**Background**

Concrete contractors lay floors and yards where a ride-on machine is too heavy or cannot get in. They need a walk-behind laser concrete screed that one operator guides. It strikes off fresh concrete to a rotating laser's plane, then vibrates and smooths it. The contractor runs the machines and pays for their repairs. The machine is to be middle-priced, at 200 a year. The maker builds light site machinery. It has cutting, forming, machining, welding, moulding and coating shops, and suppliers of castings, profiles, drives and electronics.

**Goals**

- Finish at least 2.2 m in one pass, on slabs 50 to 150 mm thick. The wheels run on the ground under the slab.
- Leave the surface within 3 mm of the laser plane.
- Travel at 20 m/min or more.
- Work against a roll of concrete that resists with 1,400 N. Up to 20 kg of concrete may cling to the head.
- Let one person tip the machine by its handles with no more than 250 N.
- Work an eight-hour shift without mains power; one short stop is allowed.

**Constraints**

- Mass: at most 450 kg without fluids.
- With the screeding head off, it must pass a 1.4 m opening.
- It is craned between floors, with slings up to 45° from upright.
- One emergency stop must cut every powered motion.
- It meets wet concrete, daily washing and air up to 40 °C.
- It carries two laser receivers that clamp on 41 mm round masts and use 12 V and CAN.
- Wearing parts must be standard sizes from ordinary trade suppliers.

---

**What the concrete asks**

1. **Pull.** The roll resists with 1,400 N. I add 250 N for the plate (0.3 × 820 N) and 580 N for rolling (0.2 × 2,900 N on tyres and caster), 2,230 N in all. On 635 mm tyres each wheel needs 2,230 × 0.3175 / 2 = 354 N m.

2. **Energy.** At 0.42 m/s that pull takes 0.94 kW, and vibration 0.4 kW. Eight hours take 11 kWh, or about 300 kg of lead batteries, which breaks the mass limit. Lithium would be light enough, but sites have no mains to charge it. I choose a petrol engine.

**Keeping ruts out of the slab**

3. **Layout.** Two driven wheels carry the middle. The head trails on a boom, with engine, batteries and console behind the axle as counterweight. The operator walks backwards, so the head wipes out the wheel tracks.

4. **Floating boom.** A rigidly held head would copy every rut. The boom actuator's front bolt therefore runs in 28 mm slots, which free the plate by about 36 mm up or down. The plate then bears the head and half the boom: (68 + 31/2) kg × 9.81 = 820 N, or 1.4 kPa on its 228 x 2,494 mm sole. The tail then presses down with about 1.2 kN, too much for a person, so a braked 200 mm caster carries it.

5. **Kneed boom.** A straight boom would cut into the raised plow when the head is lifted, so the boom rises to a knee and falls to the head. It is a welded box, 340 mm wide and 32 mm deep. A turnbuckle tie rod above it keeps the head upright and sets the plate's angle of attack.

6. **Boom lift.** Head, clinging concrete and boom make about 1,125 N m. The lever is at least 397 mm over the stroke, so the actuator needs 2.8 kN; it gives 6 kN. Its screw locks itself, and a 6 mm key winds the head down without current.

**Following the laser**

7. **Move the plow, not the head.** The plow with its lifts, masts and receivers weighs 29 kg, the whole head 68 kg. Two electric actuators lift the plow's ends separately, on 77 mm parallel links. At the lowest point the links slope 40°, so with an even roll each actuator sees 1,400 × tan 40° / 2 + 240 = 830 N, against 1,200 N. The plow reaches 545 mm beyond its swivel bolts, which stand 1,400 mm apart. With the whole roll at its tip, one actuator would need 1,400 × 1.39 × tan 40° + 240 = 1,870 N and stall: a stronger type that is no slower is needed, its size and current still to be worked out. At 20 mm/s a 3 mm correction takes 0.15 s.

8. **Freedom to tilt.** Swivel blocks let the plow rock, and one has a slotted bolt hole so that one end can rise alone. The head rolls 8° each way on a 20 mm spindle. Two springs, 80 mm either side of the spindle, level it when lifted with about 41 N m. A plunger locks it for travel.

9. **Vibrating plate.** The plate is a 2,494 mm aluminium extrusion with T-slots. Vibrator base and saddles are bolted into the slots, so no weld on the plate carries the vibrator's force. It runs at 67 Hz, between estimated plate resonances at 37 and 149 Hz, still to be tested. Eight soft rubber mounts keep most of the shaking from the masts.

**Driving and steering**

10. **Hydraulic wheels.** Electric wheel motors would draw about 110 A at 12 V; the alternator gives 60 A. Two 315 cm³ orbital motors turn the wheels directly, rated at 450 N m and 550 N m at the relief valves. Each has its own pump section and proportional valve, so the machine steers by speed difference. At 4.3 L/min, less leakage, a wheel turns at 12.5 rpm: 25 m/min.

11. **Hubs.** Two 30207 bearings carry each wheel, so its load stays off the motor. A floating splined muff passes only torque. With nearly all the weight on the tyres, the outer bearing carries 1.96 kN × 156 / 81 = 3.8 kN, far below its dynamic rating of about 50 kN.

12. **Power pack.** Both pump sections at 14 MPa take about 2.5 kW and the alternator about 1.4 kW. The engine gives 9.6 kW. It stands on four rubber mounts with pump and alternator on one bracket.

**Current, heat and stopping**

13. **Supply.** A pass draws about 55 A, but the vibrator starts at about 200 A. Two 22 Ah batteries in parallel cover that. A bare aluminium shield stands 7.5 mm before the left battery, since the silencer and air cleaner are close.

14. **Stop.** The red button drops the contactor that feeds every drive, and earths the ignition. The joystick must also be off centre before the valves get current.

15. **Cables and hoses.** The head's power cables pass grommets in the deck and hang in hooks under the boom, with slack at the pivots. Coiled cords serve the receivers. Hoses end in banjos, whose eyes need not turn while the bolt is tightened.

**Making 200 a year**

- Frame, covers, tank and brackets: laser-cut steel, bent where needed, with sawn tube. No press tools, and most holes are cut with the outline.
- Hoops, belt guard, battery strap and cable hooks: bent tube or flat bar.
- Plate and plow: 6063 extrusions. About 500 m of each a year justifies a die.
- Pivot pins: ground bright bar. Shafts, hubs, housings and pulley: turned, with bearing seats ground or bored. Hub and housing flanges are faced after welding.
- Manifold, mast clamps and swivel blocks: milled aluminium bar.
- Bought: engine, pump, motors, valves, cooler, actuators, vibrator, receivers, wheels, caster, batteries, switches, bearings, bushes, seals and fasteners.

**Putting it together**

1. Weld and coat the chassis with its console; fit the battery heat shield.
2. Bolt in wheel motors and bench-built hubs; pin in the caster.
3. Lower in the power pack, then tank, valves, cooler, controls and batteries.
4. Pin on the boom, then its actuator.
5. Build the head on a table, pin it to the boom and the tie rod, and plug it in.
6. Fit hood, side panels, switch panel and wheels.

For service, the side panels open the oil tank, filter and breakers with the hood left on. The left battery comes out only after the right one, because of the shield.

**Check against the brief**

- Width: met. Plow 2,490 mm, plate 2,494 mm, against 2,200 mm.
- Slabs of 50 to 150 mm: met. Wheels and caster apart, the lowest parts of the chassis are the boom legs, 180 mm above the wheels' ground. That leaves 30 mm for ruts and for concrete not yet struck off, which must be raked to within that. The caster's axle is only 100 mm up, so on thicker slabs it runs in wet concrete and must be washed at once; it also needs sealed bearings, which are not specified yet.
- Within 3 mm of the laser: to be tested.
- Speed: met, 25 m/min against 20.
- 1,400 N roll: torque met, 354 of 450 N m at each wheel. Plow lift is missed with the whole roll at one tip: it takes 1,870 N, and the actuator gives 1,200 N. Grip is missed with the plate fully afloat: the tyres carry about 1,700 N and must pull about 1,890 N. Taking the plate's weight on the boom loads the tyres but gives up the float. Lug grip is to be tested. A spring on the boom must carry part of the plate's weight through the float; how much has to be worked out.
- Clinging concrete: the lift has the force. With the head raised, though, the machine may nose over on about 3° of slope even with full tanks, so it travels with the head low and takes ramps head uphill. The boom actuator's position sensor tells the head's height: with the sole more than 220 mm above the wheels' ground, 70 mm clear of the thickest slab, the controller stops the wheels. When the tilt sensor shows more than 2° of slope, it must not lift the head that high, which is still to be programmed. Below that height the machine can still nose over on a slope: the limits only shorten the head's fall. This hazard stays open: a prop under the boom has to be worked out, since the 250 N for tipping leaves only about 40 N m for more weight at the tail, too little to cure it.
- Tipping force: estimated 319 N m / 1.435 m = 222 N; to be tested.
- Eight-hour shift: to be tested; expect one refuelling. The alternator's 60 A is barely above a pass's 55 A, so its output when hot and at working speed has to be worked out; if it falls short, a larger one is needed.
- Mass: met by estimate, 381 of 450 kg, which leaves 69 kg for the parts still open.
- 1.4 m opening: met, 1,185 mm over the tyres.
- Crane: met by estimate. The two eyes alone would see 381 / 2 / cos 45° = 269 kg each along the sling. Fixed M12 eye bolts bear 340 kg upright, but at 45° catalogues give 240 kg, too little, so the eyes are swivel ones, which turn toward the hook and bear 500 kg at any angle. The console brow under the rear lug is the other weak spot: 4.76 mm of S235 would see an estimated 226 of 235 MPa with the head off. It is 6.35 mm thick and of S355 steel, which leaves at most 226 × 4.76 / 6.35 = 169 of 355 MPa. Both need a proof load.
- Emergency stop: met for every drive. There is no wheel brake and the motors creep, so it parks with plate down and caster braked. Holding on a ramp is missed: stopped there, it creeps toward the operator. Each wheel needs a spring-applied brake, for which room must be found.
- Washing and 40 °C: to be tested, above all the battery temperature.
- Receivers: met, on 41.3 mm masts with 12 V and CAN.
- Standard wearing parts: met for bearings, bushes, seals, hoses and mounts; missed for the plate's sole and the plow's edge, which wear too but are special extrusions. Both need bolted-on wear faces of standard bar or sheet; the plate's resonances and the balance against nosing over must then be worked out anew.
- Middle price: not costed; parts and labour at 200 a year must be priced.

**Still open**

The model that follows does not yet have the stronger plow actuators, the spring on the boom, the wheels' brakes, the bolted-on wear faces, the caster's sealed bearings, the tilt limit on the lift or the remedy against nosing over. All of them must be made before release.

design.py (build123d, millimetres) builds the pieces and their assembly, and ends with product, the parts list, where each made piece names the folder of its shop programs. Its other words: bodies: what moves as one, the first standing still; joins: how the copies of a body hold; joints: a tree, each at 0 in the pose drawn; stops: copies that meet at the end of a range; loops: pins that close a linkage; couples: gears, screws, belts and cables; followers: pushed along until they touch; rolls: how it runs on the floor; springs: their two ends; cables: drawn only; order: each copy with the way it comes from, and how far; show: about six seconds of the product at work; along: threaded on before the wire is fixed; yearly: how many are made in a year; spec: the ratings, loads, sizes and flows of such a product; drives: what moves each axis; tools: tool points with their payload. Part 1 of 6:

FILE: design.py
"""Walk-behind laser concrete screed with twin hydraulic drive.

The origin lies on the floor just behind the axle; the head is at -x, the console at +x, the left side at -y.
Points of the side view are (x, z).
"""
import copy
import math

from build123d import *


# ---- Sheet and plate, with the inside radius of their bends
T15, T19, T23, T30, T48, T64, T95, T127, T190 = 1.52, 1.9, 2.28, 3.04, 4.76, 6.35, 9.53, 12.7, 19.05
BEND = {T15: 2, T19: 2, T23: 3, T30: 4, T48: 6, T64: 8}
CLEAR = {3: 3.4, 4: 4.5, 5: 5.5, 6: 6.6, 8: 9, 10: 11, 12: 13.5}  # clearance holes
SIDES, TUBE_WALL = (-1, 1), 2
FACED = 0.5  # what the mill takes off a flange after welding

# ---- Skin
HALF = 261
NOSE_X, SKIRT_Z, TOP_Z, CHAMFER = -275, 455, 893, 143
KNEE, CREST = (NOSE_X, TOP_Z - CHAMFER), (NOSE_X + CHAMFER, TOP_Z)
HOOD_LIP, SEAM = 20, 2
NOSE_SLOT_W, NOSE_SLOT_UP = 90, 42  # for tie rod and actuator; how far it runs up the chamfer
NOSE_SCREW_Z = 515
LAMP_Y, LAMP_Z, LAMP_HOLE = 180, 662, 76.5
JUNCTION_UP, BLANK_UP, PANEL_HOLE = 110, 170, 22.3
EYE_X, BOSS, BOSS_H = -18, 31.75, 22
HINGE_X, HINGE_Y, HINGE_PIN_H, HINGE_LEAF, HINGE_SCREW = 700, 170, 7.2, 2, (24, 15)
LID_END, KNOB_X, HANDLE_X, HANDLE_SPAN, HANDLE_H = 1078, 1035, 1025, 100, 38
GRILLE_X, GRILLE_Z, GRILLE_SLOT, GRILLE_PITCH, GRILLE_COUNT = 828, 504, (82, 12), (95, 23), (3, 16)
EXHAUST, EXHAUST_HOLE, EXHAUST_RIM = (778, 783), 60, 7
LOUVRE, LOUVRE_SLOT, LOUVRE_PITCH, LOUVRE_SLANT = (140, 725), (70, 12), 29, 15
DOOR, DOOR_SIZE, DOOR_SCREWS = (825, 565), (260, 130), [(x, z) for x in (-118, 0, 118) for z in (-56, 56)]
SKIRT_LIP, SKIRT_SCREW_Y, SKIRT_SCREW_X = 22, 245, (-535, -165, 165, 535)  # from the middle of the side rail
CLINCH = {4: (5.4, 7.9, 2), 6: (8.7, 11, 4)}  # clinch nuts: hole, body, height
RIVET_NUT_HOLE, RIVET_NUT_HEAD, RIVET_NUT_L, RIVET_NUT_THREAD = 9, (13, 1.5), 14, 6.5  # M6, flat head

# ---- Console
CONSOLE_X, CONSOLE_KNEE_Z, CONSOLE_TOP, CONSOLE_END, CONSOLE_UNDER = 993, 735, 963, 1482, 827
BACK_X, BACK_KNEE_Z, BACK_R, CONSOLE_SLOPE = 1115, 685, 100, 60
RUN = 1 / math.tan(math.radians(CONSOLE_SLOPE))
BROW = (CONSOLE_X + (CONSOLE_TOP - CONSOLE_KNEE_Z) * RUN, CONSOLE_TOP)
THROAT = (BACK_X + (CONSOLE_UNDER - BACK_KNEE_Z) * RUN, CONSOLE_UNDER)
BROW_END, BROW_SLOPE_L, MASTER_Y, MASTER_DOWN = 1160, 96, -190, 40
BROW_T, BROW_R = T64, 11  # the brow is the lifting lug's beam, and a slanted sling twists it
LUG_X, LUG_BASE, LUG_EYE_H, LUG_R, LUG_HOLE = 1138, 170, 52, 44, 58
GRIP, GRIP_TUBE, GRIP_L, GRIP_D, GRIP_BORE = (1425, 905), 25.4, 130, 35, 24.6
LEDGE, PANEL_SCREW_Y, PANEL_SCREW_X = (19.05, 6.35), 246, (1185, 1455)
STOP_AT, METER_AT, METER_HOLE, KEY_AT, STICK_AT = (1190, -120), (1245, -175), 52.3, (1440, 120), (1385, 200)
DIALS_AT = [(1205, 0), (1205, 80)]
ROCKER_CUT, ROCKER_PITCH, ROCKER_Y = (37, 21), 50, -175
ROCKERS_AT = [(x, ROCKER_Y + ROCKER_PITCH * k) for x, count in ((1325, 6), (1431, 5)) for k in range(count)]

# ---- Chassis
FRAME_Y, RAIL, RAIL_WALL, RAIL_R, RAIL_Z = 256, 38.1, 3, 4.5, SKIRT_Z + T19 + RIVET_NUT_HEAD[1]
HOOP, HOOP_WALL, HOOP_R, HOOP_END = 25.4, 2, 3, 1066
RAIL_X0, RAIL_X1, RAIL_TOP = NOSE_X + T19, BACK_X - T30, RAIL_Z + RAIL
RAIL_X, INNER_Y, HOOP_Y, BOSS_Y = (RAIL_X0 + RAIL_X1) / 2, FRAME_Y - RAIL, FRAME_Y - HOOP / 2, FRAME_Y - HOOP - BOSS / 2
CROSS_X, POST_X = (RAIL_X0 + RAIL / 2, -150, 400, RAIL_X1 - RAIL / 2), (EYE_X, 470, 1045)
POST_H = TOP_Z - T19 - HOOP - RAIL_TOP
DECK_X0, DECK_X1, DECK_WING, DECK_Y, DECK_Z = -232, 419, (665, -22), 229, RAIL_TOP + T30
DECK_NOTCH, LOOM_HOLE_AT, LOOM_HOLE, FRONT_HOLE_AT, FRONT_HOLE, HOSE_SLOT, DRAIN_HOLE = (-118, 25), (215, -135), 60, (-75, 175), 30, (30, 84), 56
TRAY_X0, TRAY_X1, TRAY_Z, MOUNT_Y, BRACE_X, BRACE_W = 750, 1006, 350, 232, 660, 24

# ---- Caster: its post stays pinned down, for travel and for screeding alike; it is pinned up only for shipping, with the tail on a block
CASTER_D, CASTER_H, CASTER_TRAIL, CASTER_POST, CASTER_WALL, CASTER_HOLE_Z, FOOT_T = 200, 232, 45, 101.6, (T48, 9.5), 295, 25.4
SLEEVE, SLEEVE_WALL, CASTER_LIFT, CASTER_TOP = 107.95, (2.6, 8.6), 150, 520
SLEEVE_PAD = 88  # width; the pad stands the sleeve off, so that the post runs 6.5 clear of the console's back
CASTER_X, POST_Z, CASTER_PIN_Z = RAIL_X1 + T64 + SLEEVE / 2, CASTER_H + FOOT_T, CASTER_HOLE_Z + CASTER_LIFT
SLEEVE_Z, CASTER_STOP_Z = POST_Z + CASTER_LIFT + 0.5, RAIL_TOP + 7

# ---- Axle
TYRE_D, TYRE_W, TRACK, LUGS, LUG_H = 635, 205, 980, 18, 14
AXLE_X, AXLE_Z = -10, TYRE_D / 2
AXLE_PLATE_W, AXLE_PLATE_Z, MOTOR_Y = 210, 212, MOUNT_Y - T127
BEAM_W, BEAM_Z, BEAM_LIP, GUARD_W, GUARD_Z = 180, 222, 35, 104, 400
BEAM_DRAIN, BEAM_DRAIN_PITCH = 25, 380  # wash water and slurry leave the beam's trough at both ends
MOTOR_PILOT, MOTOR_BOLTS, MOTOR_SHAFT, MOTOR_SHAFT_L, MOTOR_L = 82.55, 106.4, 32, 55, 180  # SAE A two-bolt flange
MOTOR_PORT_X, MOTOR_PORT_Z, MOTOR_PORT_PITCH, MOTOR_SENSOR = 58, 130, 40, (64, 45)
RELIEF, RELIEF_SCREWS = (36, 80, 50), (66, 28)
HOUSING_D, HOUSING_BORE, HOUSING_Y0, HOUSING_Y1, HOUSING_FLANGE, HOUSING_BOLTS = 88.9, 63.5, 227, 430, 190, 150
HOUSING_SHOULDER, HOUSING_RELIEF = MOUNT_Y + T95 - FACED, 74
BEARING_BORE, BEARING_OD, BEARING_T, CUPS_Y, CUP_SEAT = 35, 72, 18.25, (349, 400), 71.96  # 30207, back to back, in P7 seats
CONE_BACK, CONE_SPACER = 1.25, (44.45, 4.5)
SPLINES, SPLINE_MINOR, SPLINE_W, SPLINE_PLAY, FLUTE, FLUTE_FLOOR = 6, 28, 7, 0.1, 7.938, 12  # ISO 14, 6 x 28 x 32 x 7
MUFF_D, MUFF_Y0, MUFF_L, MUFF_FLOAT = 50.8, 227, 92, 1
SHAFT_Y0, COLLAR_Y, COLLAR_D, SHAFT_Y1, SHAFT_THREAD, SHAFT_THREAD_L = 277, 325, 44, 497, 20, 41
WHEEL_KEY, KEY_DEPTH, HUB_KEY, HUB_CLIP_Y = (10, 8), 5, (462.5, 63), 530.5  # DIN 6885: middle, length
HUB_Y0, HUB_Y1, HUB_D, SEAL_D, SEAL_Y, HUB_NOSE_L = CUPS_Y[1] + BEARING_T, 500, 63.5, 50, 421, 15
HUB_BORE = BEARING_BORE + 0.02  # H7, bored after the flange is welded on
HUB_FLANGE_D, WHEEL_Y, WHEEL_DISC, WHEEL_PCD, RIM_PCD = 150, 492, 6, 110, 200

# ---- Engine and pump
ENGINE_X, ENGINE_Y, ENGINE_SHAFT, ENGINE_SHAFT_L, ENGINE_SHAFT_H, ENGINE_PCD = 726, 60, 25, 88, 133.5, 165
ENGINE_FEET = [(x, y) for x in (50, 153) for y in (-116, 80)]
ENGINE_PILOT, ENGINE_PILOT_H, OIL_NECK, OIL_NECK_L = 110, 3, (22, 100, -55), 55
ENGINE_MOUNTS = [(x, y) for x in (775, 981) for y in (-150, 192)]
BUFFER_D, BUFFER_H, BUFFER_STUD = 40, 30, 23
BED_Z = TRAY_Z + T64 + BUFFER_H
ENGINE_Z = BED_Z + T127
CRANK = (ENGINE_X, ENGINE_Y, ENGINE_Z + ENGINE_SHAFT_H)
PUMP_SPACER, SPACER_L, PUMP_SLEEVE, PUMP_SLEEVE_L, PUMP_FLANGE_D, RING_T = (19.05, 5), 46, (127, 3), 80, 142, T95 - FACED
PUMP_PILOT, PUMP_BOLTS, PUMP_L, PUMP_BODY, PUMP_SECTIONS = 82.55, 106.4, 140, (32, 40), (48, 108)  # SAE A two-bolt flange
PUMP_AT = SPACER_L + T95 + PUMP_SLEEVE_L + T127 - FACED  # from the engine's flange
PULLEY_PITCH, PULLEY_D, PULLEY_AT, PULLEY_L, PULLEY_RIM, PULLEY_HUB, GROOVE_DEPTH, GROOVE_ANGLE = 90, 94, 4, 34, 16, 46, 11, 38  # SPZ section
BELT_AT, BELT_W, BELT_H = PULLEY_AT + PULLEY_L - PULLEY_RIM / 2, 9.7, 8
ALT_PITCH, ALT_UP, ALT_EARS, ALT_TAKE_UP = 67, 219, 74, 16
CRANK_KEY, GUARD_BAR, GUARD_R, GUARD_FROM = (8, 7), (31.75, 3.175), 50, 72

# ---- Hydraulics and electrics on the deck
MANIFOLD_AT, MANIFOLD, MANIFOLD_L, MANIFOLD_SCREWS, VALVE_Y = (255, 60), 69.85, 130, (48, 114), 25
VALVE_PORTS, VALVE_PIN = dict(P=(0, -10.4), T=(0, 10.4), A=(-8.8, 0), B=(8.7, 0)), (11.5, -16.25)  # ISO 4401-03, seen on the manifold: A, T, B and P run clockwise
VALVE_SCREWS, VALVE_H = [(-21.5, -15.5), (-21.5, 15.5), (19, -16.25), (19, 16.25)], 42
GALLERY, PORT_LEVELS, PORT, PORT_DEPTH = 6, (17, 50), 14, 17
BANJO, SUCTION_BANJO, PORT_SEAL_T, BOSS_SEAL_T = (PORT, 24, 18, 52), (18, 30, 24, 60), 1.5, 2  # DIN 7642: thread, eye, its height, reach to the hose
TANK_X0, TANK_L, TANK_Y, TANK_W, TANK_H, TANK_FEET, TANK_TOE = 290, 350, -128, 168, 200, 120, 24
TANK_Z = DECK_Z + T48
TANK_BOSS_D, TANK_BOSS_H, TANK_BOSS_SPIGOT, TANK_BOSS_IN, TANK_THREAD = 44, 14, 36, 3, 27
SUCTION, FILTER_AT, FILLER_AT, DRAIN_AT, SIGHT_Z = (60, 42), 60, 270, 230, 160  # from the tank's lower front edge
COOLER_AT, COOLER_SCREWS, COOLER_IN, COOLER_OUT = (135, 202), [(-70, -34), (70, -34)], (78, 215), -65
BATTERY_X, BATTERY, BATTERY_GAP, SHELF_Z, SHELF_LIP = 1062, (181, 76, 167), 1, 655, 20  # two of them, between engine and console
SHELF_HALF, SHELF_FRONT = FRAME_Y - HOOP, -BATTERY[1] / 2 - BEND[T30] - T30 - 0.5  # from the middle of the batteries
SHIELD, SHIELD_Y, SHIELD_R, SHIELD_VENT = (220, 170), -115, 8, 5  # between silencer and left battery; air enters behind it by the vent over the shelf's lip
SHIELD_EAR, SHIELD_LAP, SHIELD_STUD_PITCH, SHIELD_STUD_L = 50, 26, 120, 15  # it stands on two ears of that lip
STRAP_W, STRAP_T, STRAP_BEND, STRAP_TOE = 19.05, 3.175, 5, 27
BOX_AT, BOX, BOX_TOE, BOX_SCREW_X = (-30, -117), (250, 170, 100), 18, 70
BOX_RIM, BOX_LUG_R, BOX_LUGS, GASKET_T, GASKET_SET = (2, 7), 7, (65, 35), 3, 2  # rim: outside and inside the walls; gasket: free and squeezed
BOARD_AT, BOARD, BOARD_T, BOARD_UP = (-25, -20), (170, 96), 1.6, 8
SUPPLY_AT, ENABLE_AT, OUTPUTS_AT = (-70, -41), (-4, -41), [(x + 17 * n, -41) for x, count in ((-52, 3), (11, 4)) for n in range(count)]  # terminals
INPUTS_AT, CAN_AT, COMMANDS_AT = [(-72, 41), (-38, 41)], [(66, 14), (66, 2)], [(4 + 23 * n, 41) for n in range(3)]  # headers
BOARD_HOLES = [(x, s * y) for x, y in ((-80, 43), (0, 30), (80, 43)) for s in SIDES]
DRIVERS_AT, DRIVER, DRIVER_SCREWS = [(x, 53) for x in (-88, -26, 36)], (36, 46, 40), 48
SOCKETS_AT = [(y, z) for z in (36, 72) for y in (-54, -18, 18, 54)]
FUSES_AT, CONTACTOR_AT, SENSOR_AT, GEAR_SCREWS = (-165, 175), (-165, 85), (-40, 30), 96

# ---- Boom and tie rod
BOOM_PIVOT, HEAD_PIVOT, BOOM_KNEE = (-200, 215), (-1310, 261), (-935, 412)
BOOM_HALF, BOOM_DEPTH, BOOM_RIB_Y, BOOM_FALL, NOSE_FALL, BOOM_REAR_X = 170, 32, 163, 14, 20, -250
BOOM_NOSE_X, BULKHEAD_X, NOSE_PLATE_Z, ROLL = -1281.3, -1198, 224.5, 8
BELLY_DOWN, BOOM_RIB_X = T23 + HOOP, (-915, -846, -784)  # ribs at the knee and under the lugs
HOOK_BAR, HOOK, HOOK_BEND, HOOK_X, HOOK_Y = (12.7, 3.175), (25, 12.5, 36, 6), 5, (-1080, -700, -340), 100  # for the cables
SOCKET_PLATE_X, SOCKET_PLATE, HEAD_SOCKET_DOWN, HEAD_SOCKETS_Y = -830, (112, 38), 20, (-36, 0, 36)  # where the head is unplugged
LEG_X0, LEG_X1, LEG_R = -235, -125, 35
PIVOT_TUBE, PIVOT_WALL, BUSH_OD, BUSH_L, BUSH_FLANGE, PIN_D, PIN_PLAY = 31.75, 4.76, 23, 20, 1.5, 20, 0.04
PIVOT_TUBE_L = 2 * (MOUNT_Y - T95 - BUSH_FLANGE - 0.5)
SPINDLE_HEAD, SPINDLE_FRONT, ROLL_SLEEVE_X, ROLL_SLEEVE_L, SPINDLE_THREAD, SPINDLE_THREAD_L = 44, 24, -1286, 98, 16, 27
LOCK_Y, LOCK_PIN, LOCK_TRAVEL, LOCK_PAD, LOCK_BOSS_H = 140, 12, 12, (64, 36), 20.5
SPRING_AT, SPRING_WIRE, SPRING_D, SPRING_COILS, SPRING_FREE, SPRING_L = (-1222, 80), 4.5, 30, 7, 76, 61.5  # 520 N each hold the head level with 41 N m
SPRING_ARM_Z, SPRING_ARM_W, SPRING_NOTCH, SPRING_SEAT, SPRING_CAP_H, SPRING_SCREW = 219, 50, (66, 242), (38, 40), 6, (10, 20, 8)
RAM_BASE, RAM_TIP, RAM_RANGE = (-307, 606), (-806, 410), (-105, 45)
BOOM_FLOAT, BOOM_LUG_R, BOOM_LUG_FOOT = 28, 17, (-52, 30)  # the lugs' slot lets the head ride 36 up or down on the slab
FLOAT_BOLT_L, FLOAT_PLAY, FLOAT_WASHER_T = 45, 0.5, 2.5  # the lugs are welded on a gauge, and run between the bolt's head and its washer
TIE_BASE, TIE_TIP = (-285, 695), (-1323, 756)
FORK_GAP, FORK_PIN, FORK_R = 30.5, 16, 21
TIE_TUBE, TIE_WALL, TIE_BUNG_AT, TIE_BUNG_L, TIE_SPIGOT, TIE_THREAD, TIE_THREAD_L, TIE_SHANK = 25.4, 2.5, 100, 35, 12, 16, 22, 150
TIE_HOLE, TIE_HOLE_AT = 6, 120  # for a tommy bar: a turn sets the length by 4 and the plate's angle of attack by half a degree, up to 10 turns either way
TIE_MARK = (6, 1.5, 0.5)  # the groove that marks a left-hand thread: from the end, width, depth

# ---- Head frame
FRONT_TUBE, REAR_TUBE, CROSS_TUBE, CROSS_TUBE_L, FOOT_R = (-1497, 183), (-1290, 183), 41.275, 1344, 27
A_Y, A_X0, A_X1, A_KNEE_Z, A_NECK_Z, STAY, STAY_D = 178, -1355, -1262, 435, 700, (-1310, 400), 22.225
TRUNNION_L = 2 * (A_Y - BUSH_FLANGE - 0.5)
BRACKET_Y, BRACKET_GAP, BRACKET_X0, BRACKET_X1, BRACKET_TOP = 650, 20.4, -1305, -1250, 612
LINK_ROOTS, LINK_REACH, LINK_R, LINK_PIN = [(-1268, 135), (-1268, 240)], (75, -19), 17, 12
LINK_TIPS = [(x + LINK_REACH[0], z + LINK_REACH[1]) for x, z in LINK_ROOTS]
LIFT_BASE, LIFT_TIP, LIFT_RANGE = (-1215, 580), (LINK_TIPS[0][0], 270), (-70, 30)
CAP_X0, CAP_X1, CAP_W, CAP_Z0, BUFFER_Z, BUFFER_Y = -1505, -1288, 124, 83, 105, 40
CAP_Z1, CAP_HOLES, CAP_HOLE, ISOLATOR_H = FRONT_TUBE[1] - FOOT_R, (160, 96), 6, 40

# ---- Vibrating plate: it bends at 35 and 37 Hz and next at 149, so it is shaken at 67, and the vibrator has the torque to run through in a quarter of a second
# All that shakes it is bolted into its slots, since a weld would crack
PLATE_L, PLATE_X0, PLATE_HEEL, PLATE_X1, PLATE_Z0, PLATE_Z1, PLATE_WALL = 2494, -1515, -1287, -1260, 15, 68, 3
PLATE_LIP, UPRIGHT_GAP, RIB_PITCH, RIB_WALL, RIB_Z = 12, 135, 86, 3.2, 33
SLOT, SLOT_INSIDE, SLOT_LIP, SADDLE_BOLT_Y, BASE_BOLTS_Y = 8.2, 14, 4, 45, (70, 135)  # for slot 8 nuts
NUT_WINDOW_Y, NUT_WINDOW_L = 370, 26  # here the lips are milled away, and the nuts go in and out after welding and coating
SADDLE_X, SADDLE_L = (CAP_X0 + CAP_X1) / 2, CAP_X1 - CAP_X0 - 2 * (T30 + ISOLATOR_H)
VIBRATOR_BASE, VIBRATOR_SCREWS, VIBRATOR_H, VIBRATOR_D, VIBRATOR_L = (130, 300), (104, 80), 52, 88, 270

# ---- Plow, masts and receivers
PLOW_L, PLOW_FACE, PLOW_WALL, PLOW_WEB_Z, PLOW_EDGE, PLOW_CREST = 2490, -1119, 5, (42, 140), (-1097, 20), (-1098, 168)
CHANNEL_X, CHANNEL_Z, CHANNEL_H, CHANNEL_WALL, PLOW_BOLT_X = -1156, 81.5, 73, 8, -1140
HANGER_X, HANGER_BACK = -1173, (50, 104)
BLOCK_PLAY, BLOCK_BUSH, BLOCK_FLANGE = 0.05, (18, 8), (24, 1)  # two polymer bushes in each block, which need no grease in the slurry: diameter, length
BLOCK_X, BLOCK_T, BLOCK_H, BLOCK_IN, BLOCK_OUT, SWIVEL_Y, SWIVEL_SLIDE = HANGER_X + T127 + BLOCK_PLAY + BLOCK_FLANGE[1], 31.75, 72.2, 22, 72, 50, 12
ROLL_PIN, ROLL_PIN_L = 16, 20
WING_Y, WING_Z, WING_H, WING_LIP, WING_LIP_ANGLE, WING_FACETS = 1200, 94, 82, 30, 30, ((52, 0), (85, 50), (80, 72))  # the lower lip stays 5 above the strike-off edge
WING_BOLT_Y, WING_BOLT_Z, BLADE_HOLES = 1224, 12, (675, 28)
MAST_X, MAST_Y, MAST_D, MAST_Z0, MAST_JOINT, MAST_TOP = -1200, 1075, 41.275, 48, 574, 2095
MAST_BRACKET_Y, MAST_BOLTS_Y, U_BOLT, U_BOLT_Z = (-63, 95), (-45, 75), 8, 18
MAST_WALLS, CHANNEL_SPACER, U_BOLT_SPAN = (T64, 2), (19.05, 4), MAST_D + U_BOLT
MAST_WINDOW, MAST_SHIM, SPACER_PLAY = ((40, 86), (-26, 26)), 1, 0.4
CLAMP_X, CLAMP_W, CLAMP_H, CLAMP_SLIT, CLAMP_SCREW, CLAMP_BORE = (-28.2, 48), 57.15, 108, 3, (35, 27), 41.6
RECEIVER_Z, RECEIVER_D, RECEIVER_BASE, RECEIVER_WINDOW, LEVER_TURN, LEVER_STUD = 1680, 104, 44, 286, 135, 50
SHOE, SHOE_PLAY, SHOE_RELIEF = (8, 28, 32), 0.3, 20  # thick, wide, high: the lever presses a shoe on the thin mast, and the mast into a vee
SHOE_BACK = MAST_D / 2 + SHOE[0]

# ---- Bought units
HEX_HEAD = {6: (10, 4), 8: (13, 5.3), 10: (16, 6.4), 12: (18, 7.5), 16: (24, 10)}  # ISO 4017: across flats, height
LOCK_NUT = {8: (13, 6.8, 9.2), 10: (16, 8.4, 11.4), 12: (18, 10.8, 14.4), 16: (24, 14.8, 19.6), 20: (30, 18, 24)}  # ISO 7040
FLANGE_NUT = {6: (10, 6, 14.2, 1.1)}  # DIN 6923: across flats, height, flange, its edge
CAP_HEAD, BUTTON_HEAD = {5: 8.5, 6: 10, 8: 13, 10: 16, 12: 18}, {4: 7.6, 5: 9.5, 6: 10.5}  # ISO 4762, ISO 7380
SHOULDER_HEAD = {10: (16, 7, 13), 16: (24, 11, 16)}  # ISO 7379: head, its height, thread
WASHER_T, HUB_WASHER_T, JAM_NUT_H, CLIP_WIRE = 3, 4, 8, 4
RIM_R, RIM_HALF, RIM_WALL, RIM_BOLTS, VALVE_STEM = 152.5, 80, 3, 8, (112, 22)
MOTOR_FLANGE, MOTOR_BODY, PUMP_FLANGE, ALT_D, ALT_L, ALT_STUDS, ALT_STUD_L = 18, 43, 12, 125, 115, 24, 14
CYLINDER_LEAN, SILENCER_Y, CRANK_KEY_AT, CRANK_KEY_L = 25, -282, 46, 80
COUPLING_D, COUPLING_AT, COUPLING_HUB, COUPLING_JAW, PUMP_SHAFT, PUMP_FLAT = 56, 58, 30, 16, 12.7, 5
HUB_END = COUPLING_AT + 2 * COUPLING_HUB + COUPLING_JAW
COOLER, COOLER_FOOT, FILTER_PORT, FILTER_L, STRAINER_HEAD, GEAR_EAR, DRIVER_EAR = (180, 44, 300), 3, (30, 26), 100, 8, 4, 2
BARREL, BARREL_L, STUB, STUB_L, SOCKET_FLANGE, PLUG_L, CORD_PLUG_L, JUNCTION = 22, 16, 16, 8, 3, 60, 44, (45, 45, 40)
LAMP_D, LAMP_THREAD, LAMP_L, STICK_PIVOT, STICK_STEM, STICK_GRIP, STICK_TILT, STOP_TRAVEL = 88, 76, 42, 6, 75, 140, 18, 5
RAM_BOX, RAM_TUBE, RAM_ROD, RAM_MOTOR = (30, 100), (50, 409), 30, (66, -84, 214)  # from the rear eye: from, to; diameter, end; diameter; diameter, offset, end
LIFT_BOX, LIFT_TUBE, LIFT_ROD, LIFT_MOTOR = (21, 52), (38, 222), 20, (36, 40, 122)
BALL_D, BALL_W, ROD_END_D, ROD_END_W, PLUNGER_THREAD, VIBRATOR_FOOT = 28.6, 30, 42, 15, (20, 33), 13
COIL_R, COIL_PITCH, COIL_WIRE, HOSE, SUCTION_HOSE = 14, 21, 4.5, (6, 13.4), (12, 20)  # hoses: bore, outside


# ---------------------------------------------------------------- drawing aids
def outline(*corners):
    """A face through corners (x, y) or (x, y, radius)."""
    points, ends = [Vector(c[0], c[1]) for c in corners], []
    for k, (c, p) in enumerate(zip(corners, points)):
        u, v = (points[k - 1] - p).normalized(), (points[(k + 1) % len(points)] - p).normalized()
        r, half = c[2] if len(c) > 2 else 0, math.radians(u.get_angle(v)) / 2
        reach = r / math.tan(half)
        ends.append((p + u * reach, p + (u + v).normalized() * (r / math.sin(half) - r) if r else p, p + v * reach))
    return joined(ends)


def around(*circles):
    """A face drawn taut round circles (x, y, radius), taken anticlockwise."""
    def normal(a, b):
        span = Vector(b[0] - a[0], b[1] - a[1])
        return math.atan2(span.Y, span.X) - math.acos((a[2] - b[2]) / span.length)
    ends = []
    for k, c in enumerate(circles):
        first = normal(circles[k - 1], c)
        turn = (normal(c, circles[(k + 1) % len(circles)]) - first) % math.tau
        ends.append([Vector(c[0] + c[2] * math.cos(first + f * turn), c[1] + c[2] * math.sin(first + f * turn)) for f in (0, 0.5, 1)])
    return joined(ends)


def joined(arcs):
    """A face from arcs (start, middle, end) and the straights between them."""
    edges = []
    for (a, m, b), following in zip(arcs, arcs[1:] + arcs[:1]):
        if (b - a).length > 1e-6:
            edges.append(Edge.make_three_point_arc(a, m, b))
        if (following[0] - b).length > 1e-6:
            edges.append(Edge.make_line(b, following[0]))
    face = Face(Wire(edges))
    return face if face.normal_at().Z > 0 else -face


def beside(points, by):
    """The line that runs so far to the right of a line of corners."""
    ways = [Vector(b[0] - a[0], b[1] - a[1]).normalized() for a, b in zip(points, points[1:])]
    rights = [Vector(w.Y, -w.X) for w in ways]
    shifts = [(m + n) * (by / (1 + m.dot(n))) for m, n in zip(rights[:1] + rights, rights + rights[-1:])]
    return [(p[0] + s.X, p[1] + s.Y) for p, s in zip(points, shifts)]


def strip(points, t):
    """The section of bent sheet that lies to the right of a line of corners; a third number is that bend's own radius."""
    left, right = [p[:2] for p in points], beside(points, t)
    for k in range(1, len(points) - 1):
        a, p, b = points[k - 1:k + 2]
        r = p[2] if len(p) > 2 else BEND[t]
        turns_right = (p[0] - a[0]) * (b[1] - p[1]) < (p[1] - a[1]) * (b[0] - p[0])
        left[k], right[k] = (*left[k], r + t * turns_right), (*right[k], r + t * (not turns_right))
    return outline(*left, *right[::-1])


def lips(points, t, half, lip, angle, plane, runs):
    """Lips folded inward along both edges of a strip, on the runs named; gives the half width that stays flat."""
    setback = (BEND[t] + t) * math.tan(math.radians(angle) / 2)
    section = strip([(half + lip * math.cos(math.radians(angle)), -lip * math.sin(math.radians(angle))), (half, 0), (half - setback - 1, 0)][::-1], t)
    for k, (gap0, gap1) in runs.items():
        a, b = plane.from_local_coords(points[k]), plane.from_local_coords(points[k + 1])
        way = (b - a).normalized()
        across = Plane(a + way * gap0, plane.z_dir, -way)
        for face in (section, section.mirror(Plane.YZ)):
            add(Solid.extrude(across * face, way * ((b - a).length - gap0 - gap1)))
    return half - setback


def side(datum, y=0):
    """The side view as a sketch plane, for a piece whose origin lies at datum."""
    return Plane((-datum[0], y, -datum[1]), (1, 0, 0), (0, -1, 0))


def plan(datum, z=0):
    return Plane((-datum[0], -datum[1], z))


def at(point, y=0):
    return Pos(point[0], y, point[1])


def xyz(point, y=0):
    return (point[0], y, point[1])


def aim(point, way, x=None):
    """The place at point whose z axis points that way."""
    return Location(Plane(point, x or ((0, 1, 0) if abs(Vector(way).normalized().X) > 0.999 else (1, 0, 0)), way))


def between(a, b, y=0, up=1):
    """The place at a whose z axis points to b, with y across the machine."""
    way = Vector(b[0] - a[0], 0, b[1] - a[1]).normalized()
    return aim(xyz(a, y), way, (way.Z * up, 0, -way.X * up))


def grid(dx, dy, centre=(0, 0)):
    return [(centre[0] + i * dx / 2, centre[1] + j * dy / 2) for i in SIDES for j in SIDES]


def ring(d, count, start=0):
    return [(d / 2 * math.cos(math.radians(start + 360 * k / count)), d / 2 * math.sin(math.radians(start + 360 * k / count))) for k in range(count)]


def holes(d, *points):
    with Locations(*[p[:2] for p in points]):
        Circle(d / 2, mode=Mode.SUBTRACT)


def peg(d, start, way, length, mode=Mode.ADD):
    add(Solid.make_cylinder(d / 2, length, Plane(start, z_dir=way)), mode=mode)


def bore(d, start, way, length):
    peg(d, start, way, length, Mode.SUBTRACT)


def block(xs, ys, zs, r=0, along=Axis.Z, mode=Mode.ADD):
    solid = Solid.make_box(xs[1] - xs[0], ys[1] - ys[0], zs[1] - zs[0], Plane((xs[0], ys[0], zs[0])))
    add(solid.fillet(r, solid.edges().filter_by(along)) if r else solid, mode=mode)


def turned(*profile, mode=Mode.ADD):
    """Revolves a profile of (radius, z) about z."""
    revolve(Plane.XZ * outline(*profile), Axis.Z, mode=mode)


def hexagon(flats, z0, z1, mode=Mode.ADD):
    extrude(Plane.XY.offset(z0) * outline(*ring(flats / math.cos(math.pi / 6), 6)), z1 - z0, dir=(0, 0, 1), mode=mode)


def keyway(width, length, middle, radius, depth):
    """A round-ended keyway on the +x side of a shaft along z."""
    face = around((middle - (length - width) / 2, 0, width / 2), (middle + (length - width) / 2, 0, width / 2))
    extrude(Plane((radius - depth, 0, 0), (0, 0, 1), (1, 0, 0)) * face, depth + 1, dir=(1, 0, 0), mode=Mode.SUBTRACT)


def splines(z0, z1):
    """Straight teeth on a shaft along z: each flank is the wall of a flute that ends round."""
    for k in range(SPLINES):
        turn = Rot(0, 0, 360 * k / SPLINES)
        for y in (-(SPLINE_W + FLUTE) / 2, (SPLINE_W + FLUTE) / 2):
            flute = Plane((FLUTE_FLOOR, 0, 0), (0, 0, 1), (1, 0, 0)) * around((z0, y, FLUTE / 2), (z1, y, FLUTE / 2))
            extrude(turn * flute, FLUTE, dir=turn.x_axis.direction, mode=Mode.SUBTRACT)


def round_tube(d, wall, length):
    with BuildPart() as tube:
        with BuildSketch():
            Circle(d / 2)
            Circle(d / 2 - wall, mode=Mode.SUBTRACT)
        extrude(amount=length)
    return tube.part


def box_tube(size, wall, r, length):
    with BuildPart() as tube:
        with BuildSketch():
            RectangleRounded(size, size, r)
            RectangleRounded(size - 2 * wall, size - 2 * wall, r - wall, mode=Mode.SUBTRACT)
        extrude(amount=length)
    return tube.part


X, Y, Z = Vector(1, 0, 0), Vector(0, 1, 0), Vector(0, 0, 1)
O = (0, 0, 0)
UP_CHAMFER, OUT_CHAMFER = (X + Z).normalized(), (Z - X).normalized()
DOWN_BROW = -Vector(RUN, 0, 1).normalized()
OUT_BROW = Vector(-1, 0, RUN).normalized()


# ---------------------------------------------------------------- chassis
def make_side_rail():
    with BuildPart() as rail:
        with BuildSketch(Plane.YZ):
            RectangleRounded(RAIL, RAIL, RAIL_R)
            RectangleRounded(RAIL - 2 * RAIL_WALL, RAIL - 2 * RAIL_WALL, RAIL_R - RAIL_WALL, mode=Mode.SUBTRACT)
        extrude(amount=RAIL_X1 - RAIL_X, both=True)
        for x in SKIRT_SCREW_X:
            bore(RIVET_NUT_HOLE, (x, SKIRT_SCREW_Y - FRAME_Y + RAIL / 2, -RAIL / 2), Z, RAIL_WALL)
    return rail.part


def make_cross_rail():
    return box_tube(RAIL, RAIL_WALL, RAIL_R, 2 * INNER_Y)


def hoop_line():
    """The middle of the tube that carries the hood's edge."""
    return beside([(NOSE_X, RAIL_TOP), KNEE, CREST, (HOOP_END, TOP_Z)], T19 + HOOP / 2)


HOOP_FOOT, HOOP_BEND = hoop_line()[0], 3 * HOOP


def make_hoop():
    with BuildPart() as hoop:
        with BuildLine() as path:
            FilletPolyline(*[(x - HOOP_FOOT[0], 0, z - HOOP_FOOT[1]) for x, z in hoop_line()], radius=HOOP_BEND)
        with BuildSketch():
            RectangleRounded(HOOP, HOOP, HOOP_R)
            RectangleRounded(HOOP - 2 * HOOP_WALL, HOOP - 2 * HOOP_WALL, HOOP_R - HOOP_WALL, mode=Mode.SUBTRACT)
        sweep(path=path.line)
    return hoop.part


def make_post():
    return box_tube(HOOP, HOOP_WALL, HOOP_R, POST_H)


def tapped_boss(thread, high=BOSS_H):
    with BuildPart() as boss:
        Box(BOSS, BOSS, high, align=(Align.CENTER, Align.CENTER, Align.MAX))
        Hole(thread / 2)
    return boss.part


def make_eye_boss():
    return tapped_boss(12)


def make_knob_boss():
    return tapped_boss(8)


def make_nose_boss():
    return tapped_boss(6)


def shifted(centre, points):
    return [(centre[0] + x, centre[1] + y) for x, y in points]


TANK_SCREWS = grid(TANK_L + TANK_TOE, TANK_FEET, (TANK_X0 + TANK_L / 2, TANK_Y))
BOX_SCREWS = grid(2 * BOX_SCREW_X, BOX[1] + BOX_TOE + 2)
STRAP_SCREWS = [(s * (BATTERY[0] + STRAP_TOE - 6), 0) for s in SIDES]
GEAR_SCREWS_AT = [(x + s * GEAR_SCREWS / 2, y) for x, y in (FUSES_AT, CONTACTOR_AT, SENSOR_AT) for s in SIDES]
DECK_NUTS = [*TANK_SCREWS, *GEAR_SCREWS_AT, *grid(*MANIFOLD_SCREWS, MANIFOLD_AT), *shifted(BOX_AT, BOX_SCREWS), *shifted(COOLER_AT, COOLER_SCREWS)]


def make_deck():
    with BuildPart() as deck:
        with BuildSketch():
            add(outline((DECK_X0, -DECK_Y, 5), (DECK_WING[0], -DECK_Y, 5), (*DECK_WING, 10), (DECK_X1, DECK_WING[1], 10), (DECK_X1, DECK_Y, 5), (DECK_X0, DECK_Y, 5),
                        (DECK_X0, DECK_NOTCH[1], 5), (*DECK_NOTCH, 5), (DECK_NOTCH[0], -DECK_NOTCH[1], 5), (DECK_X0, -DECK_NOTCH[1], 5)))
            with Locations(*shifted(MANIFOLD_AT, ring(MANIFOLD + 2 * PORT_SEAL_T + BANJO[2] + 4, 2))):
                RectangleRounded(*HOSE_SLOT, 10, mode=Mode.SUBTRACT)  # motor hoses
            holes(DRAIN_HOLE, (TANK_X0 + DRAIN_AT, TANK_Y))
            holes(LOOM_HOLE, LOOM_HOLE_AT)
            holes(FRONT_HOLE, FRONT_HOLE_AT)
            holes(CLINCH[6][0], *DECK_NUTS)
        extrude(amount=T30)
    return deck.part


def make_tower_plate():
    front, back = RAIL_X0 + 5, CROSS_X[1] + RAIL / 2 - 5
    with BuildPart() as tower:
        with BuildSketch(side(RAM_BASE)):
            add(outline((front, RAIL_TOP), (back, RAIL_TOP), (back, RAIL_TOP + 25), (TIE_BASE[0] + 35, TIE_BASE[1] + FORK_R, 10), (TIE_BASE[0] - FORK_R, TIE_BASE[1] + FORK_R, FORK_R),
                        (TIE_BASE[0] - FORK_R, TIE_BASE[1] - FORK_R, FORK_R), (front, TIE_BASE[1] - FORK_R, 10), (front, RAM_BASE[1] + FORK_R + 15, 10),
                        (RAM_BASE[0] - FORK_R, RAM_BASE[1] + FORK_R - 3, 20), (RAM_BASE[0] - FORK_R, RAM_BASE[1] - FORK_R + 3, 16), (front, RAM_BASE[1] - FORK_R - 2, 10)))
            holes(FORK_PIN + 0.3, RAM_BASE, TIE_BASE)
        extrude(amount=T64 / 2, both=True)
    return tower.part


def make_boom_leg():
    with BuildPart() as leg:
        with BuildSketch(side(BOOM_PIVOT)):
            add(around((*BOOM_PIVOT, LEG_R), (LEG_X1, RAIL_Z - 100, 0), (LEG_X1, RAIL_Z, 0), (LEG_X0, RAIL_Z, 0)))
            holes(PIN_D + 0.3, BOOM_PIVOT)
        extrude(amount=T95 / 2, both=True)
    return leg.part


def make_axle_plate():
    with BuildPart() as plate:
        with BuildSketch():
            w, top, bottom = AXLE_PLATE_W / 2, RAIL_Z - AXLE_Z, AXLE_PLATE_Z - AXLE_Z
            add(outline((-w, bottom, 20), (w, bottom, 20), (w, top), (-w, top)))
            holes(MOTOR_PILOT + 0.05, O)
            holes(12, *grid(HOUSING_BOLTS, HOUSING_BOLTS), *ring(MOTOR_BOLTS, 2, 90))  # M12
        extrude(amount=T127)
    return plate.part


def make_axle_beam():
    w, high = BEAM_W / 2, GUARD_Z - BEAM_Z
    with BuildPart() as beam:
        with BuildSketch(Plane.XZ):
            add(strip([(w, BEAM_LIP), (w, 0), (-w, 0), (-w, high)], T48))
        extrude(amount=MOTOR_Y, both=True)
        with BuildSketch(Plane.YZ):  # a tongue guards the gap between the motors
            add(outline((-MOTOR_Y, 0), (MOTOR_Y, 0), (MOTOR_Y, BEAM_LIP), (GUARD_W / 2, BEAM_LIP, 10), (GUARD_W / 2, high, 25), (-GUARD_W / 2, high, 25), (-GUARD_W / 2, BEAM_LIP, 10), (-MOTOR_Y, BEAM_LIP)))
        extrude(amount=BEAM_W, both=True, mode=Mode.INTERSECT)
        with Locations(*ring(BEAM_DRAIN_PITCH, 2, 90)):
            Hole(BEAM_DRAIN / 2)
    return beam.part


def make_tray():
    high = RAIL_Z - TRAY_Z
    with BuildPart() as tray:
        with BuildSketch(Plane.YZ):
            add(strip([(MOUNT_Y, high), (MOUNT_Y, 0), (-MOUNT_Y, 0), (-MOUNT_Y, high)], T64))
        extrude(amount=TRAY_X1 - TRAY_X0)
        with BuildSketch(plan((TRAY_X0, 0))):
            with Locations(*ENGINE_MOUNTS):
                Circle(CLEAR[8] / 2)
        extrude(amount=T64, mode=Mode.SUBTRACT)
    return tray.part


def make_tray_brace():
    low = TRAY_Z + 12
    with BuildPart() as brace:
        with BuildSketch(side((TRAY_X0, RAIL_Z))):
            add(outline((BRACE_X, RAIL_Z), (TRAY_X0, low), (TRAY_X0, low + BRACE_W), (BRACE_X + BRACE_W, RAIL_Z)))
        extrude(amount=T64 / 2, both=True)
    return brace.part


def make_sleeve_pad():
    with BuildPart() as pad:
        with BuildSketch(Plane.YZ):
            RectangleRounded(SLEEVE_PAD, RAIL, 3)
        extrude(amount=T64)
    return pad.part


def make_caster_sleeve():
    with BuildPart() as sleeve:
        add(box_tube(SLEEVE, *SLEEVE_WALL, RAIL_TOP - SLEEVE_Z))
        bore(PIN_D + 0.5, (0, -SLEEVE / 2, CASTER_PIN_Z - SLEEVE_Z), Y, SLEEVE)
    return sleeve.part


def make_caster_post():
    with BuildPart() as post:
        add(box_tube(CASTER_POST, *CASTER_WALL, CASTER_TOP - POST_Z))
        for z in (CASTER_HOLE_Z, CASTER_PIN_Z):
            bore(PIN_D + 0.5, (0, -CASTER_POST / 2, z - POST_Z), Y, CASTER_POST)
        bore(CLEAR[8], (0, 0, CASTER_STOP_Z - POST_Z), Y, CASTER_POST)  # a screw's head keeps it from dropping out
    return post.part


def make_caster_foot():
    with BuildPart() as foot:  # its corners stop on the sleeve
        Box(CASTER_POST, CASTER_POST, FOOT_T, align=(Align.CENTER, Align.CENTER, Align.MIN))
        Hole(20 / 2)  # M20
    return foot.part


# ---------------------------------------------------------------- console and covers
def make_console_side():
    with BuildPart() as wall:
        with BuildSketch(side((CONSOLE_X, SKIRT_Z))):
            add(outline((CONSOLE_X, SKIRT_Z), (BACK_X, SKIRT_Z), (BACK_X, BACK_KNEE_Z, BEND[T30]), (*THROAT, BACK_R), (CONSOLE_END, CONSOLE_UNDER, BEND[T30] + T30),
                        (CONSOLE_END, CONSOLE_TOP), (*BROW, BROW_R + BROW_T), (CONSOLE_X, CONSOLE_KNEE_Z)))
            holes(GRIP_TUBE + 0.3, GRIP)
        extrude(amount=T30 / 2, both=True)
    return wall.part


def make_console_back():
    with BuildPart() as back:
        with BuildSketch(side((BACK_X, RAIL_Z))):
            add(strip([(CONSOLE_END, CONSOLE_TOP), (CONSOLE_END, CONSOLE_UNDER), (*THROAT, BACK_R), (BACK_X, BACK_KNEE_Z), (BACK_X, RAIL_Z)], T30))
        extrude(amount=FRAME_Y, both=True)
        block((-10, 10), (-SLEEVE / 2 - 10, SLEEVE / 2 + 10), (-10, RAIL + 8), 5, Axis.X, Mode.SUBTRACT)  # round the pad of the caster's sleeve
    return back.part


SHIELD_UP = SHELF_LIP + SHIELD_VENT
SHIELD_HOLES = [(s * SHIELD_STUD_PITCH / 2, SHIELD_LAP / 2) for s in SIDES]
SHIELD_STUDS = shifted((SHIELD_Y, SHIELD_UP), SHIELD_HOLES)

def make_battery_shelf():
    w, high = SHIELD_EAR / 2, SHIELD_UP + SHIELD_LAP
    ears = [(y + dy, z, SHIELD_R) for y, _ in SHIELD_STUDS for dy, z in ((-w, SHELF_LIP), (-w, high), (w, high), (w, SHELF_LIP))]
    with BuildPart() as shelf:
        with BuildSketch(Plane.XZ):
            add(strip([(BACK_X - T30 - BATTERY_X, 0), (SHELF_FRONT, 0), (SHELF_FRONT, high)], T30))
        extrude(amount=SHELF_HALF, both=True)
        with BuildSketch(Plane.YZ):
            add(outline((-SHELF_HALF, 0), (-SHELF_HALF, SHELF_LIP), *ears, (SHELF_HALF, SHELF_LIP), (SHELF_HALF, 0)))
            holes(6, *SHIELD_STUDS)  # M6 clinch studs, their heads flush toward the battery
        extrude(amount=BATTERY[1], both=True, mode=Mode.INTERSECT)
        with Locations(*[(0, y) for y, _ in STRAP_SCREWS]):
            Hole(CLINCH[6][0] / 2)
    return shelf.part


def make_heat_shield():
    with BuildPart() as shield:  # bare and bright on both faces, since paint would take up the heat that it reflects
        with BuildSketch(Plane.YZ):
            RectangleRounded(*SHIELD, SHIELD_R, align=(Align.CENTER, Align.MIN))
            holes(CLEAR[6], *SHIELD_HOLES)
        extrude(amount=T30)
    return shield.part


def make_console_brow():
    with BuildPart() as brow:
        with BuildSketch(Plane.XZ):
            add(strip([(DOWN_BROW.X * BROW_SLOPE_L, DOWN_BROW.Z * BROW_SLOPE_L), (0, 0, BROW_R), (BROW_END - BROW[0], 0)], BROW_T))
        extrude(amount=FRAME_Y, both=True)
        bore(PANEL_HOLE, DOWN_BROW * MASTER_DOWN + Y * MASTER_Y, -OUT_BROW, BROW_T)
    return brow.part


def make_lifting_lug():
    with BuildPart() as lug:
        with BuildSketch(Plane.YZ):
            add(around((-LUG_BASE / 2, 0, 0), (LUG_BASE / 2, 0, 0), (0, LUG_EYE_H, LUG_R)))
            holes(LUG_HOLE, (0, LUG_EYE_H))
        extrude(amount=T64 / 2, both=True)
    return lug.part


def make_panel_ledge():
    with BuildPart() as ledge:
        Box(PANEL_SCREW_X[1] - PANEL_SCREW_X[0] + 30, *LEDGE, align=(Align.CENTER, Align.CENTER, Align.MAX))
        with Locations(*[(s * (PANEL_SCREW_X[1] - PANEL_SCREW_X[0]) / 2, PANEL_SCREW_Y - FRAME_Y + LEDGE[0] / 2) for s in SIDES]):
            Hole(5 / 2)  # M5
    return ledge.part


def make_panel_bar():
    with BuildPart() as bar:
        Box(LEDGE[1], 2 * FRAME_Y, LEDGE[0], align=(Align.CENTER, Align.CENTER, Align.MAX))
    return bar.part


def make_grip_tube():
    return round_tube(GRIP_TUBE, TUBE_WALL, 2 * (HALF + GRIP_L))


PANEL_SCREWS = [(x, s * PANEL_SCREW_Y) for x in PANEL_SCREW_X for s in SIDES]
PANEL_X = (BROW_END + 1, CONSOLE_END - T30 - 1)


def make_switch_panel():
    (x0, x1), w = PANEL_X, FRAME_Y - 0.7
    with BuildPart() as panel:
        with BuildSketch(plan((BROW_END, 0))):
            add(outline((x0, -w, 2), (x1, -w, 2), (x1, w, 2), (x0, w, 2)))
            with Locations(*ROCKERS_AT):
                Rectangle(*ROCKER_CUT, mode=Mode.SUBTRACT)
            holes(PANEL_HOLE, STOP_AT, KEY_AT, STICK_AT, *DIALS_AT)
            holes(METER_HOLE, METER_AT)
            holes(CLEAR[5], *PANEL_SCREWS)
        extrude(amount=-T23)
    return panel.part


HINGE_SCREWS = [(HINGE_X + i * HINGE_SCREW[0], s * HINGE_Y + j * HINGE_SCREW[1]) for i in SIDES for s in SIDES for j in SIDES]


def make_hood():
    line, view = [(NOSE_X, SKIRT_Z), KNEE, CREST, (HINGE_X - SEAM / 2, TOP_Z)], side((NOSE_X, TOP_Z))
    knee, gap = Vector(0, 0, -CHAMFER), 2.5
    with BuildPart() as hood:
        flat = lips(line, T19, HALF, HOOD_LIP, 90, view, {0: (0, gap), 1: (gap, gap), 2: (gap, 0)})
        with BuildSketch(view):  # mitres
            for corner, turn in ((KNEE, -22.5), (CREST, -67.5)):
                with Locations(corner):
                    Rectangle(2 * HOOD_LIP, 1.6, rotation=turn, align=(Align.MIN, Align.CENTER))
        extrude(amount=HALF, both=True, mode=Mode.SUBTRACT)
        with BuildSketch(view):
            add(strip(line, T19))
        extrude(amount=flat, both=True)
        block((-5, 5), (-NOSE_SLOT_W / 2, NOSE_SLOT_W / 2), (SKIRT_Z - TOP_Z, 5 - CHAMFER), mode=Mode.SUBTRACT)
        with BuildSketch(Plane(knee, UP_CHAMFER, OUT_CHAMFER)):
            add(outline((0, -NOSE_SLOT_W / 2), (NOSE_SLOT_UP, -NOSE_SLOT_W / 2, 35), (NOSE_SLOT_UP, NOSE_SLOT_W / 2, 35), (0, NOSE_SLOT_W / 2)))
            with Locations((JUNCTION_UP, 0), (BLANK_UP, 0)):
                Circle(PANEL_HOLE / 2)
        extrude(amount=5, both=True, mode=Mode.SUBTRACT)
        for s in SIDES:
            bore(LAMP_HOLE, (0, s * LAMP_Y, LAMP_Z - TOP_Z), X, T19)
            bore(CLEAR[6], (0, s * BOSS_Y, NOSE_SCREW_Z - TOP_Z), X, T19)
            bore(CLEAR[12], (EYE_X - NOSE_X, s * BOSS_Y, 0), -Z, T19)
        for x, y in HINGE_SCREWS[:4]:
            bore(CLINCH[4][0], (x - NOSE_X, y, 0), -Z, T19)
    return hood.part


def make_lid():
    line, view = [(HINGE_X + SEAM / 2, TOP_Z), (LID_END, TOP_Z)], side((HINGE_X, TOP_Z))
    with BuildPart() as lid:
        flat = lips(line, T19, HALF, HOOD_LIP, 90, view, {0: (0, 0)})
        with BuildSketch(view):
            add(strip(line, T19))
        extrude(amount=flat, both=True)
        with BuildSketch(view):  # the lips end on the console's slope
            add(outline((LID_END, TOP_Z - 6), (LID_END - HOOD_LIP * RUN, TOP_Z - 6 - HOOD_LIP), (LID_END, TOP_Z - 6 - HOOD_LIP)))
        extrude(amount=HALF, both=True, mode=Mode.SUBTRACT)
        for s in SIDES:
            bore(CLEAR[8], (KNOB_X - HINGE_X, s * BOSS_Y, 0), -Z, T19)
            bore(CLEAR[5], (HANDLE_X - HINGE_X, s * HANDLE_SPAN / 2, 0), -Z, T19)
        for x, y in HINGE_SCREWS[4:]:
            bore(CLINCH[4][0], (x - HINGE_X, y, 0), -Z, T19)
    return lid.part


def side_panel(s, openings):
    """A side panel; its outer face lies on y = 0. The hood's lip holds its upper edge, four screws from below its lower lip.
    Without them it swings out and drops free, and opens the oil tank, its filter and the breakers."""
    top, rear = TOP_Z - 5, CONSOLE_X - SEAM
    foot, knee = beside([(NOSE_X, SKIRT_Z), KNEE, CREST], HOOD_LIP + 1)[:2]
    front = [foot, knee, (knee[0] + top - knee[1], top)]
    with BuildPart() as panel:
        with BuildSketch(Plane.YZ.offset(NOSE_X)):
            add(strip([(0, top - SKIRT_Z), (0, 0), (-s * SKIRT_LIP, 0)][::s], T19))
        extrude(amount=LID_END - NOSE_X)
        with BuildSketch(side((0, SKIRT_Z))):
            add(outline(*front, (rear + (top - CONSOLE_KNEE_Z) * RUN, top), (rear, CONSOLE_KNEE_Z), (rear, SKIRT_Z)))
            add(openings, mode=Mode.SUBTRACT)
        extrude(amount=2 * SKIRT_LIP, both=True, mode=Mode.INTERSECT)
        for x in SKIRT_SCREW_X:
            bore(CLEAR[6], (RAIL_X + x, s * (SKIRT_SCREW_Y - FRAME_Y - T19), 0), Z, T19)
    return panel.part


def make_left_panel():
    with BuildSketch() as grille:
        with Locations((GRILLE_X, GRILLE_Z + GRILLE_PITCH[1] * (GRILLE_COUNT[1] - 1) / 2)):
            with GridLocations(*GRILLE_PITCH, *GRILLE_COUNT):
                SlotOverall(*GRILLE_SLOT)
        holes(EXHAUST_HOLE + 2 * EXHAUST_RIM, EXHAUST)
        with Locations(EXHAUST):
            Circle(EXHAUST_HOLE / 2)
    return side_panel(-1, grille.sketch)


def make_right_panel():
    with BuildSketch() as openings:
        with Locations(LOUVRE):
            with GridLocations(0, LOUVRE_PITCH, 1, 5):
                SlotOverall(*LOUVRE_SLOT, rotation=LOUVRE_SLANT)
        with Locations(DOOR):
            RectangleRounded(DOOR_SIZE[0] - 44, DOOR_SIZE[1] - 34, 10)
        with Locations(*shifted(DOOR, DOOR_SCREWS)):
            Circle(CLINCH[4][0] / 2)
    return side_panel(1, openings.sketch)


def make_service_door():
    with BuildPart() as door:  # the engine's dipstick comes out through it; screwed, not hinged
        with BuildSketch():
            RectangleRounded(*DOOR_SIZE, 6)
            holes(CLEAR[4], *DOOR_SCREWS)
        extrude(amount=T19)
    return door.part


# ---------------------------------------------------------------- hubs; z points outward
def make_bearing_housing():
    length, spigot = HOUSING_Y1 - HOUSING_Y0, HOUSING_SHOULDER - HOUSING_Y0
    inner, outer, seat, relief = CUPS_Y[0] - HOUSING_Y0, CUPS_Y[1] - HOUSING_Y0, CUP_SEAT / 2, HOUSING_RELIEF / 2
    with BuildPart() as housing:  # the inner cup drops through the relieved bore to its seat
        turned((relief, 0), (MOTOR_PILOT / 2 - 0.5, 0), (MOTOR_PILOT / 2, 0.5), (MOTOR_PILOT / 2, spigot), (HOUSING_D / 2, spigot), (HOUSING_D / 2, length), (seat + 1, length), (seat, length - 1),
               (seat, outer), (HOUSING_BORE / 2, outer), (HOUSING_BORE / 2, inner), (seat, inner), (seat, inner - BEARING_T), (relief, inner - BEARING_T - 2))
    return housing.part


def make_housing_flange(stock=0):
    with BuildPart() as flange:
        with BuildSketch(Plane.XY.offset(-stock)):
            RectangleRounded(HOUSING_FLANGE, HOUSING_FLANGE, 20)
            holes(MOTOR_PILOT + 0.3, O)
            holes(CLEAR[12], *grid(HOUSING_BOLTS, HOUSING_BOLTS))
        extrude(amount=T95 - FACED + stock)
    return flange.part


def make_cone_spacer():
    """The nut clamps hub, cones and spacer solid; the spacer is ground to leave the bearings 0.05 of end play."""
    return round_tube(*CONE_SPACER, CUPS_Y[1] - CUPS_Y[0] + 2 * CONE_BACK)
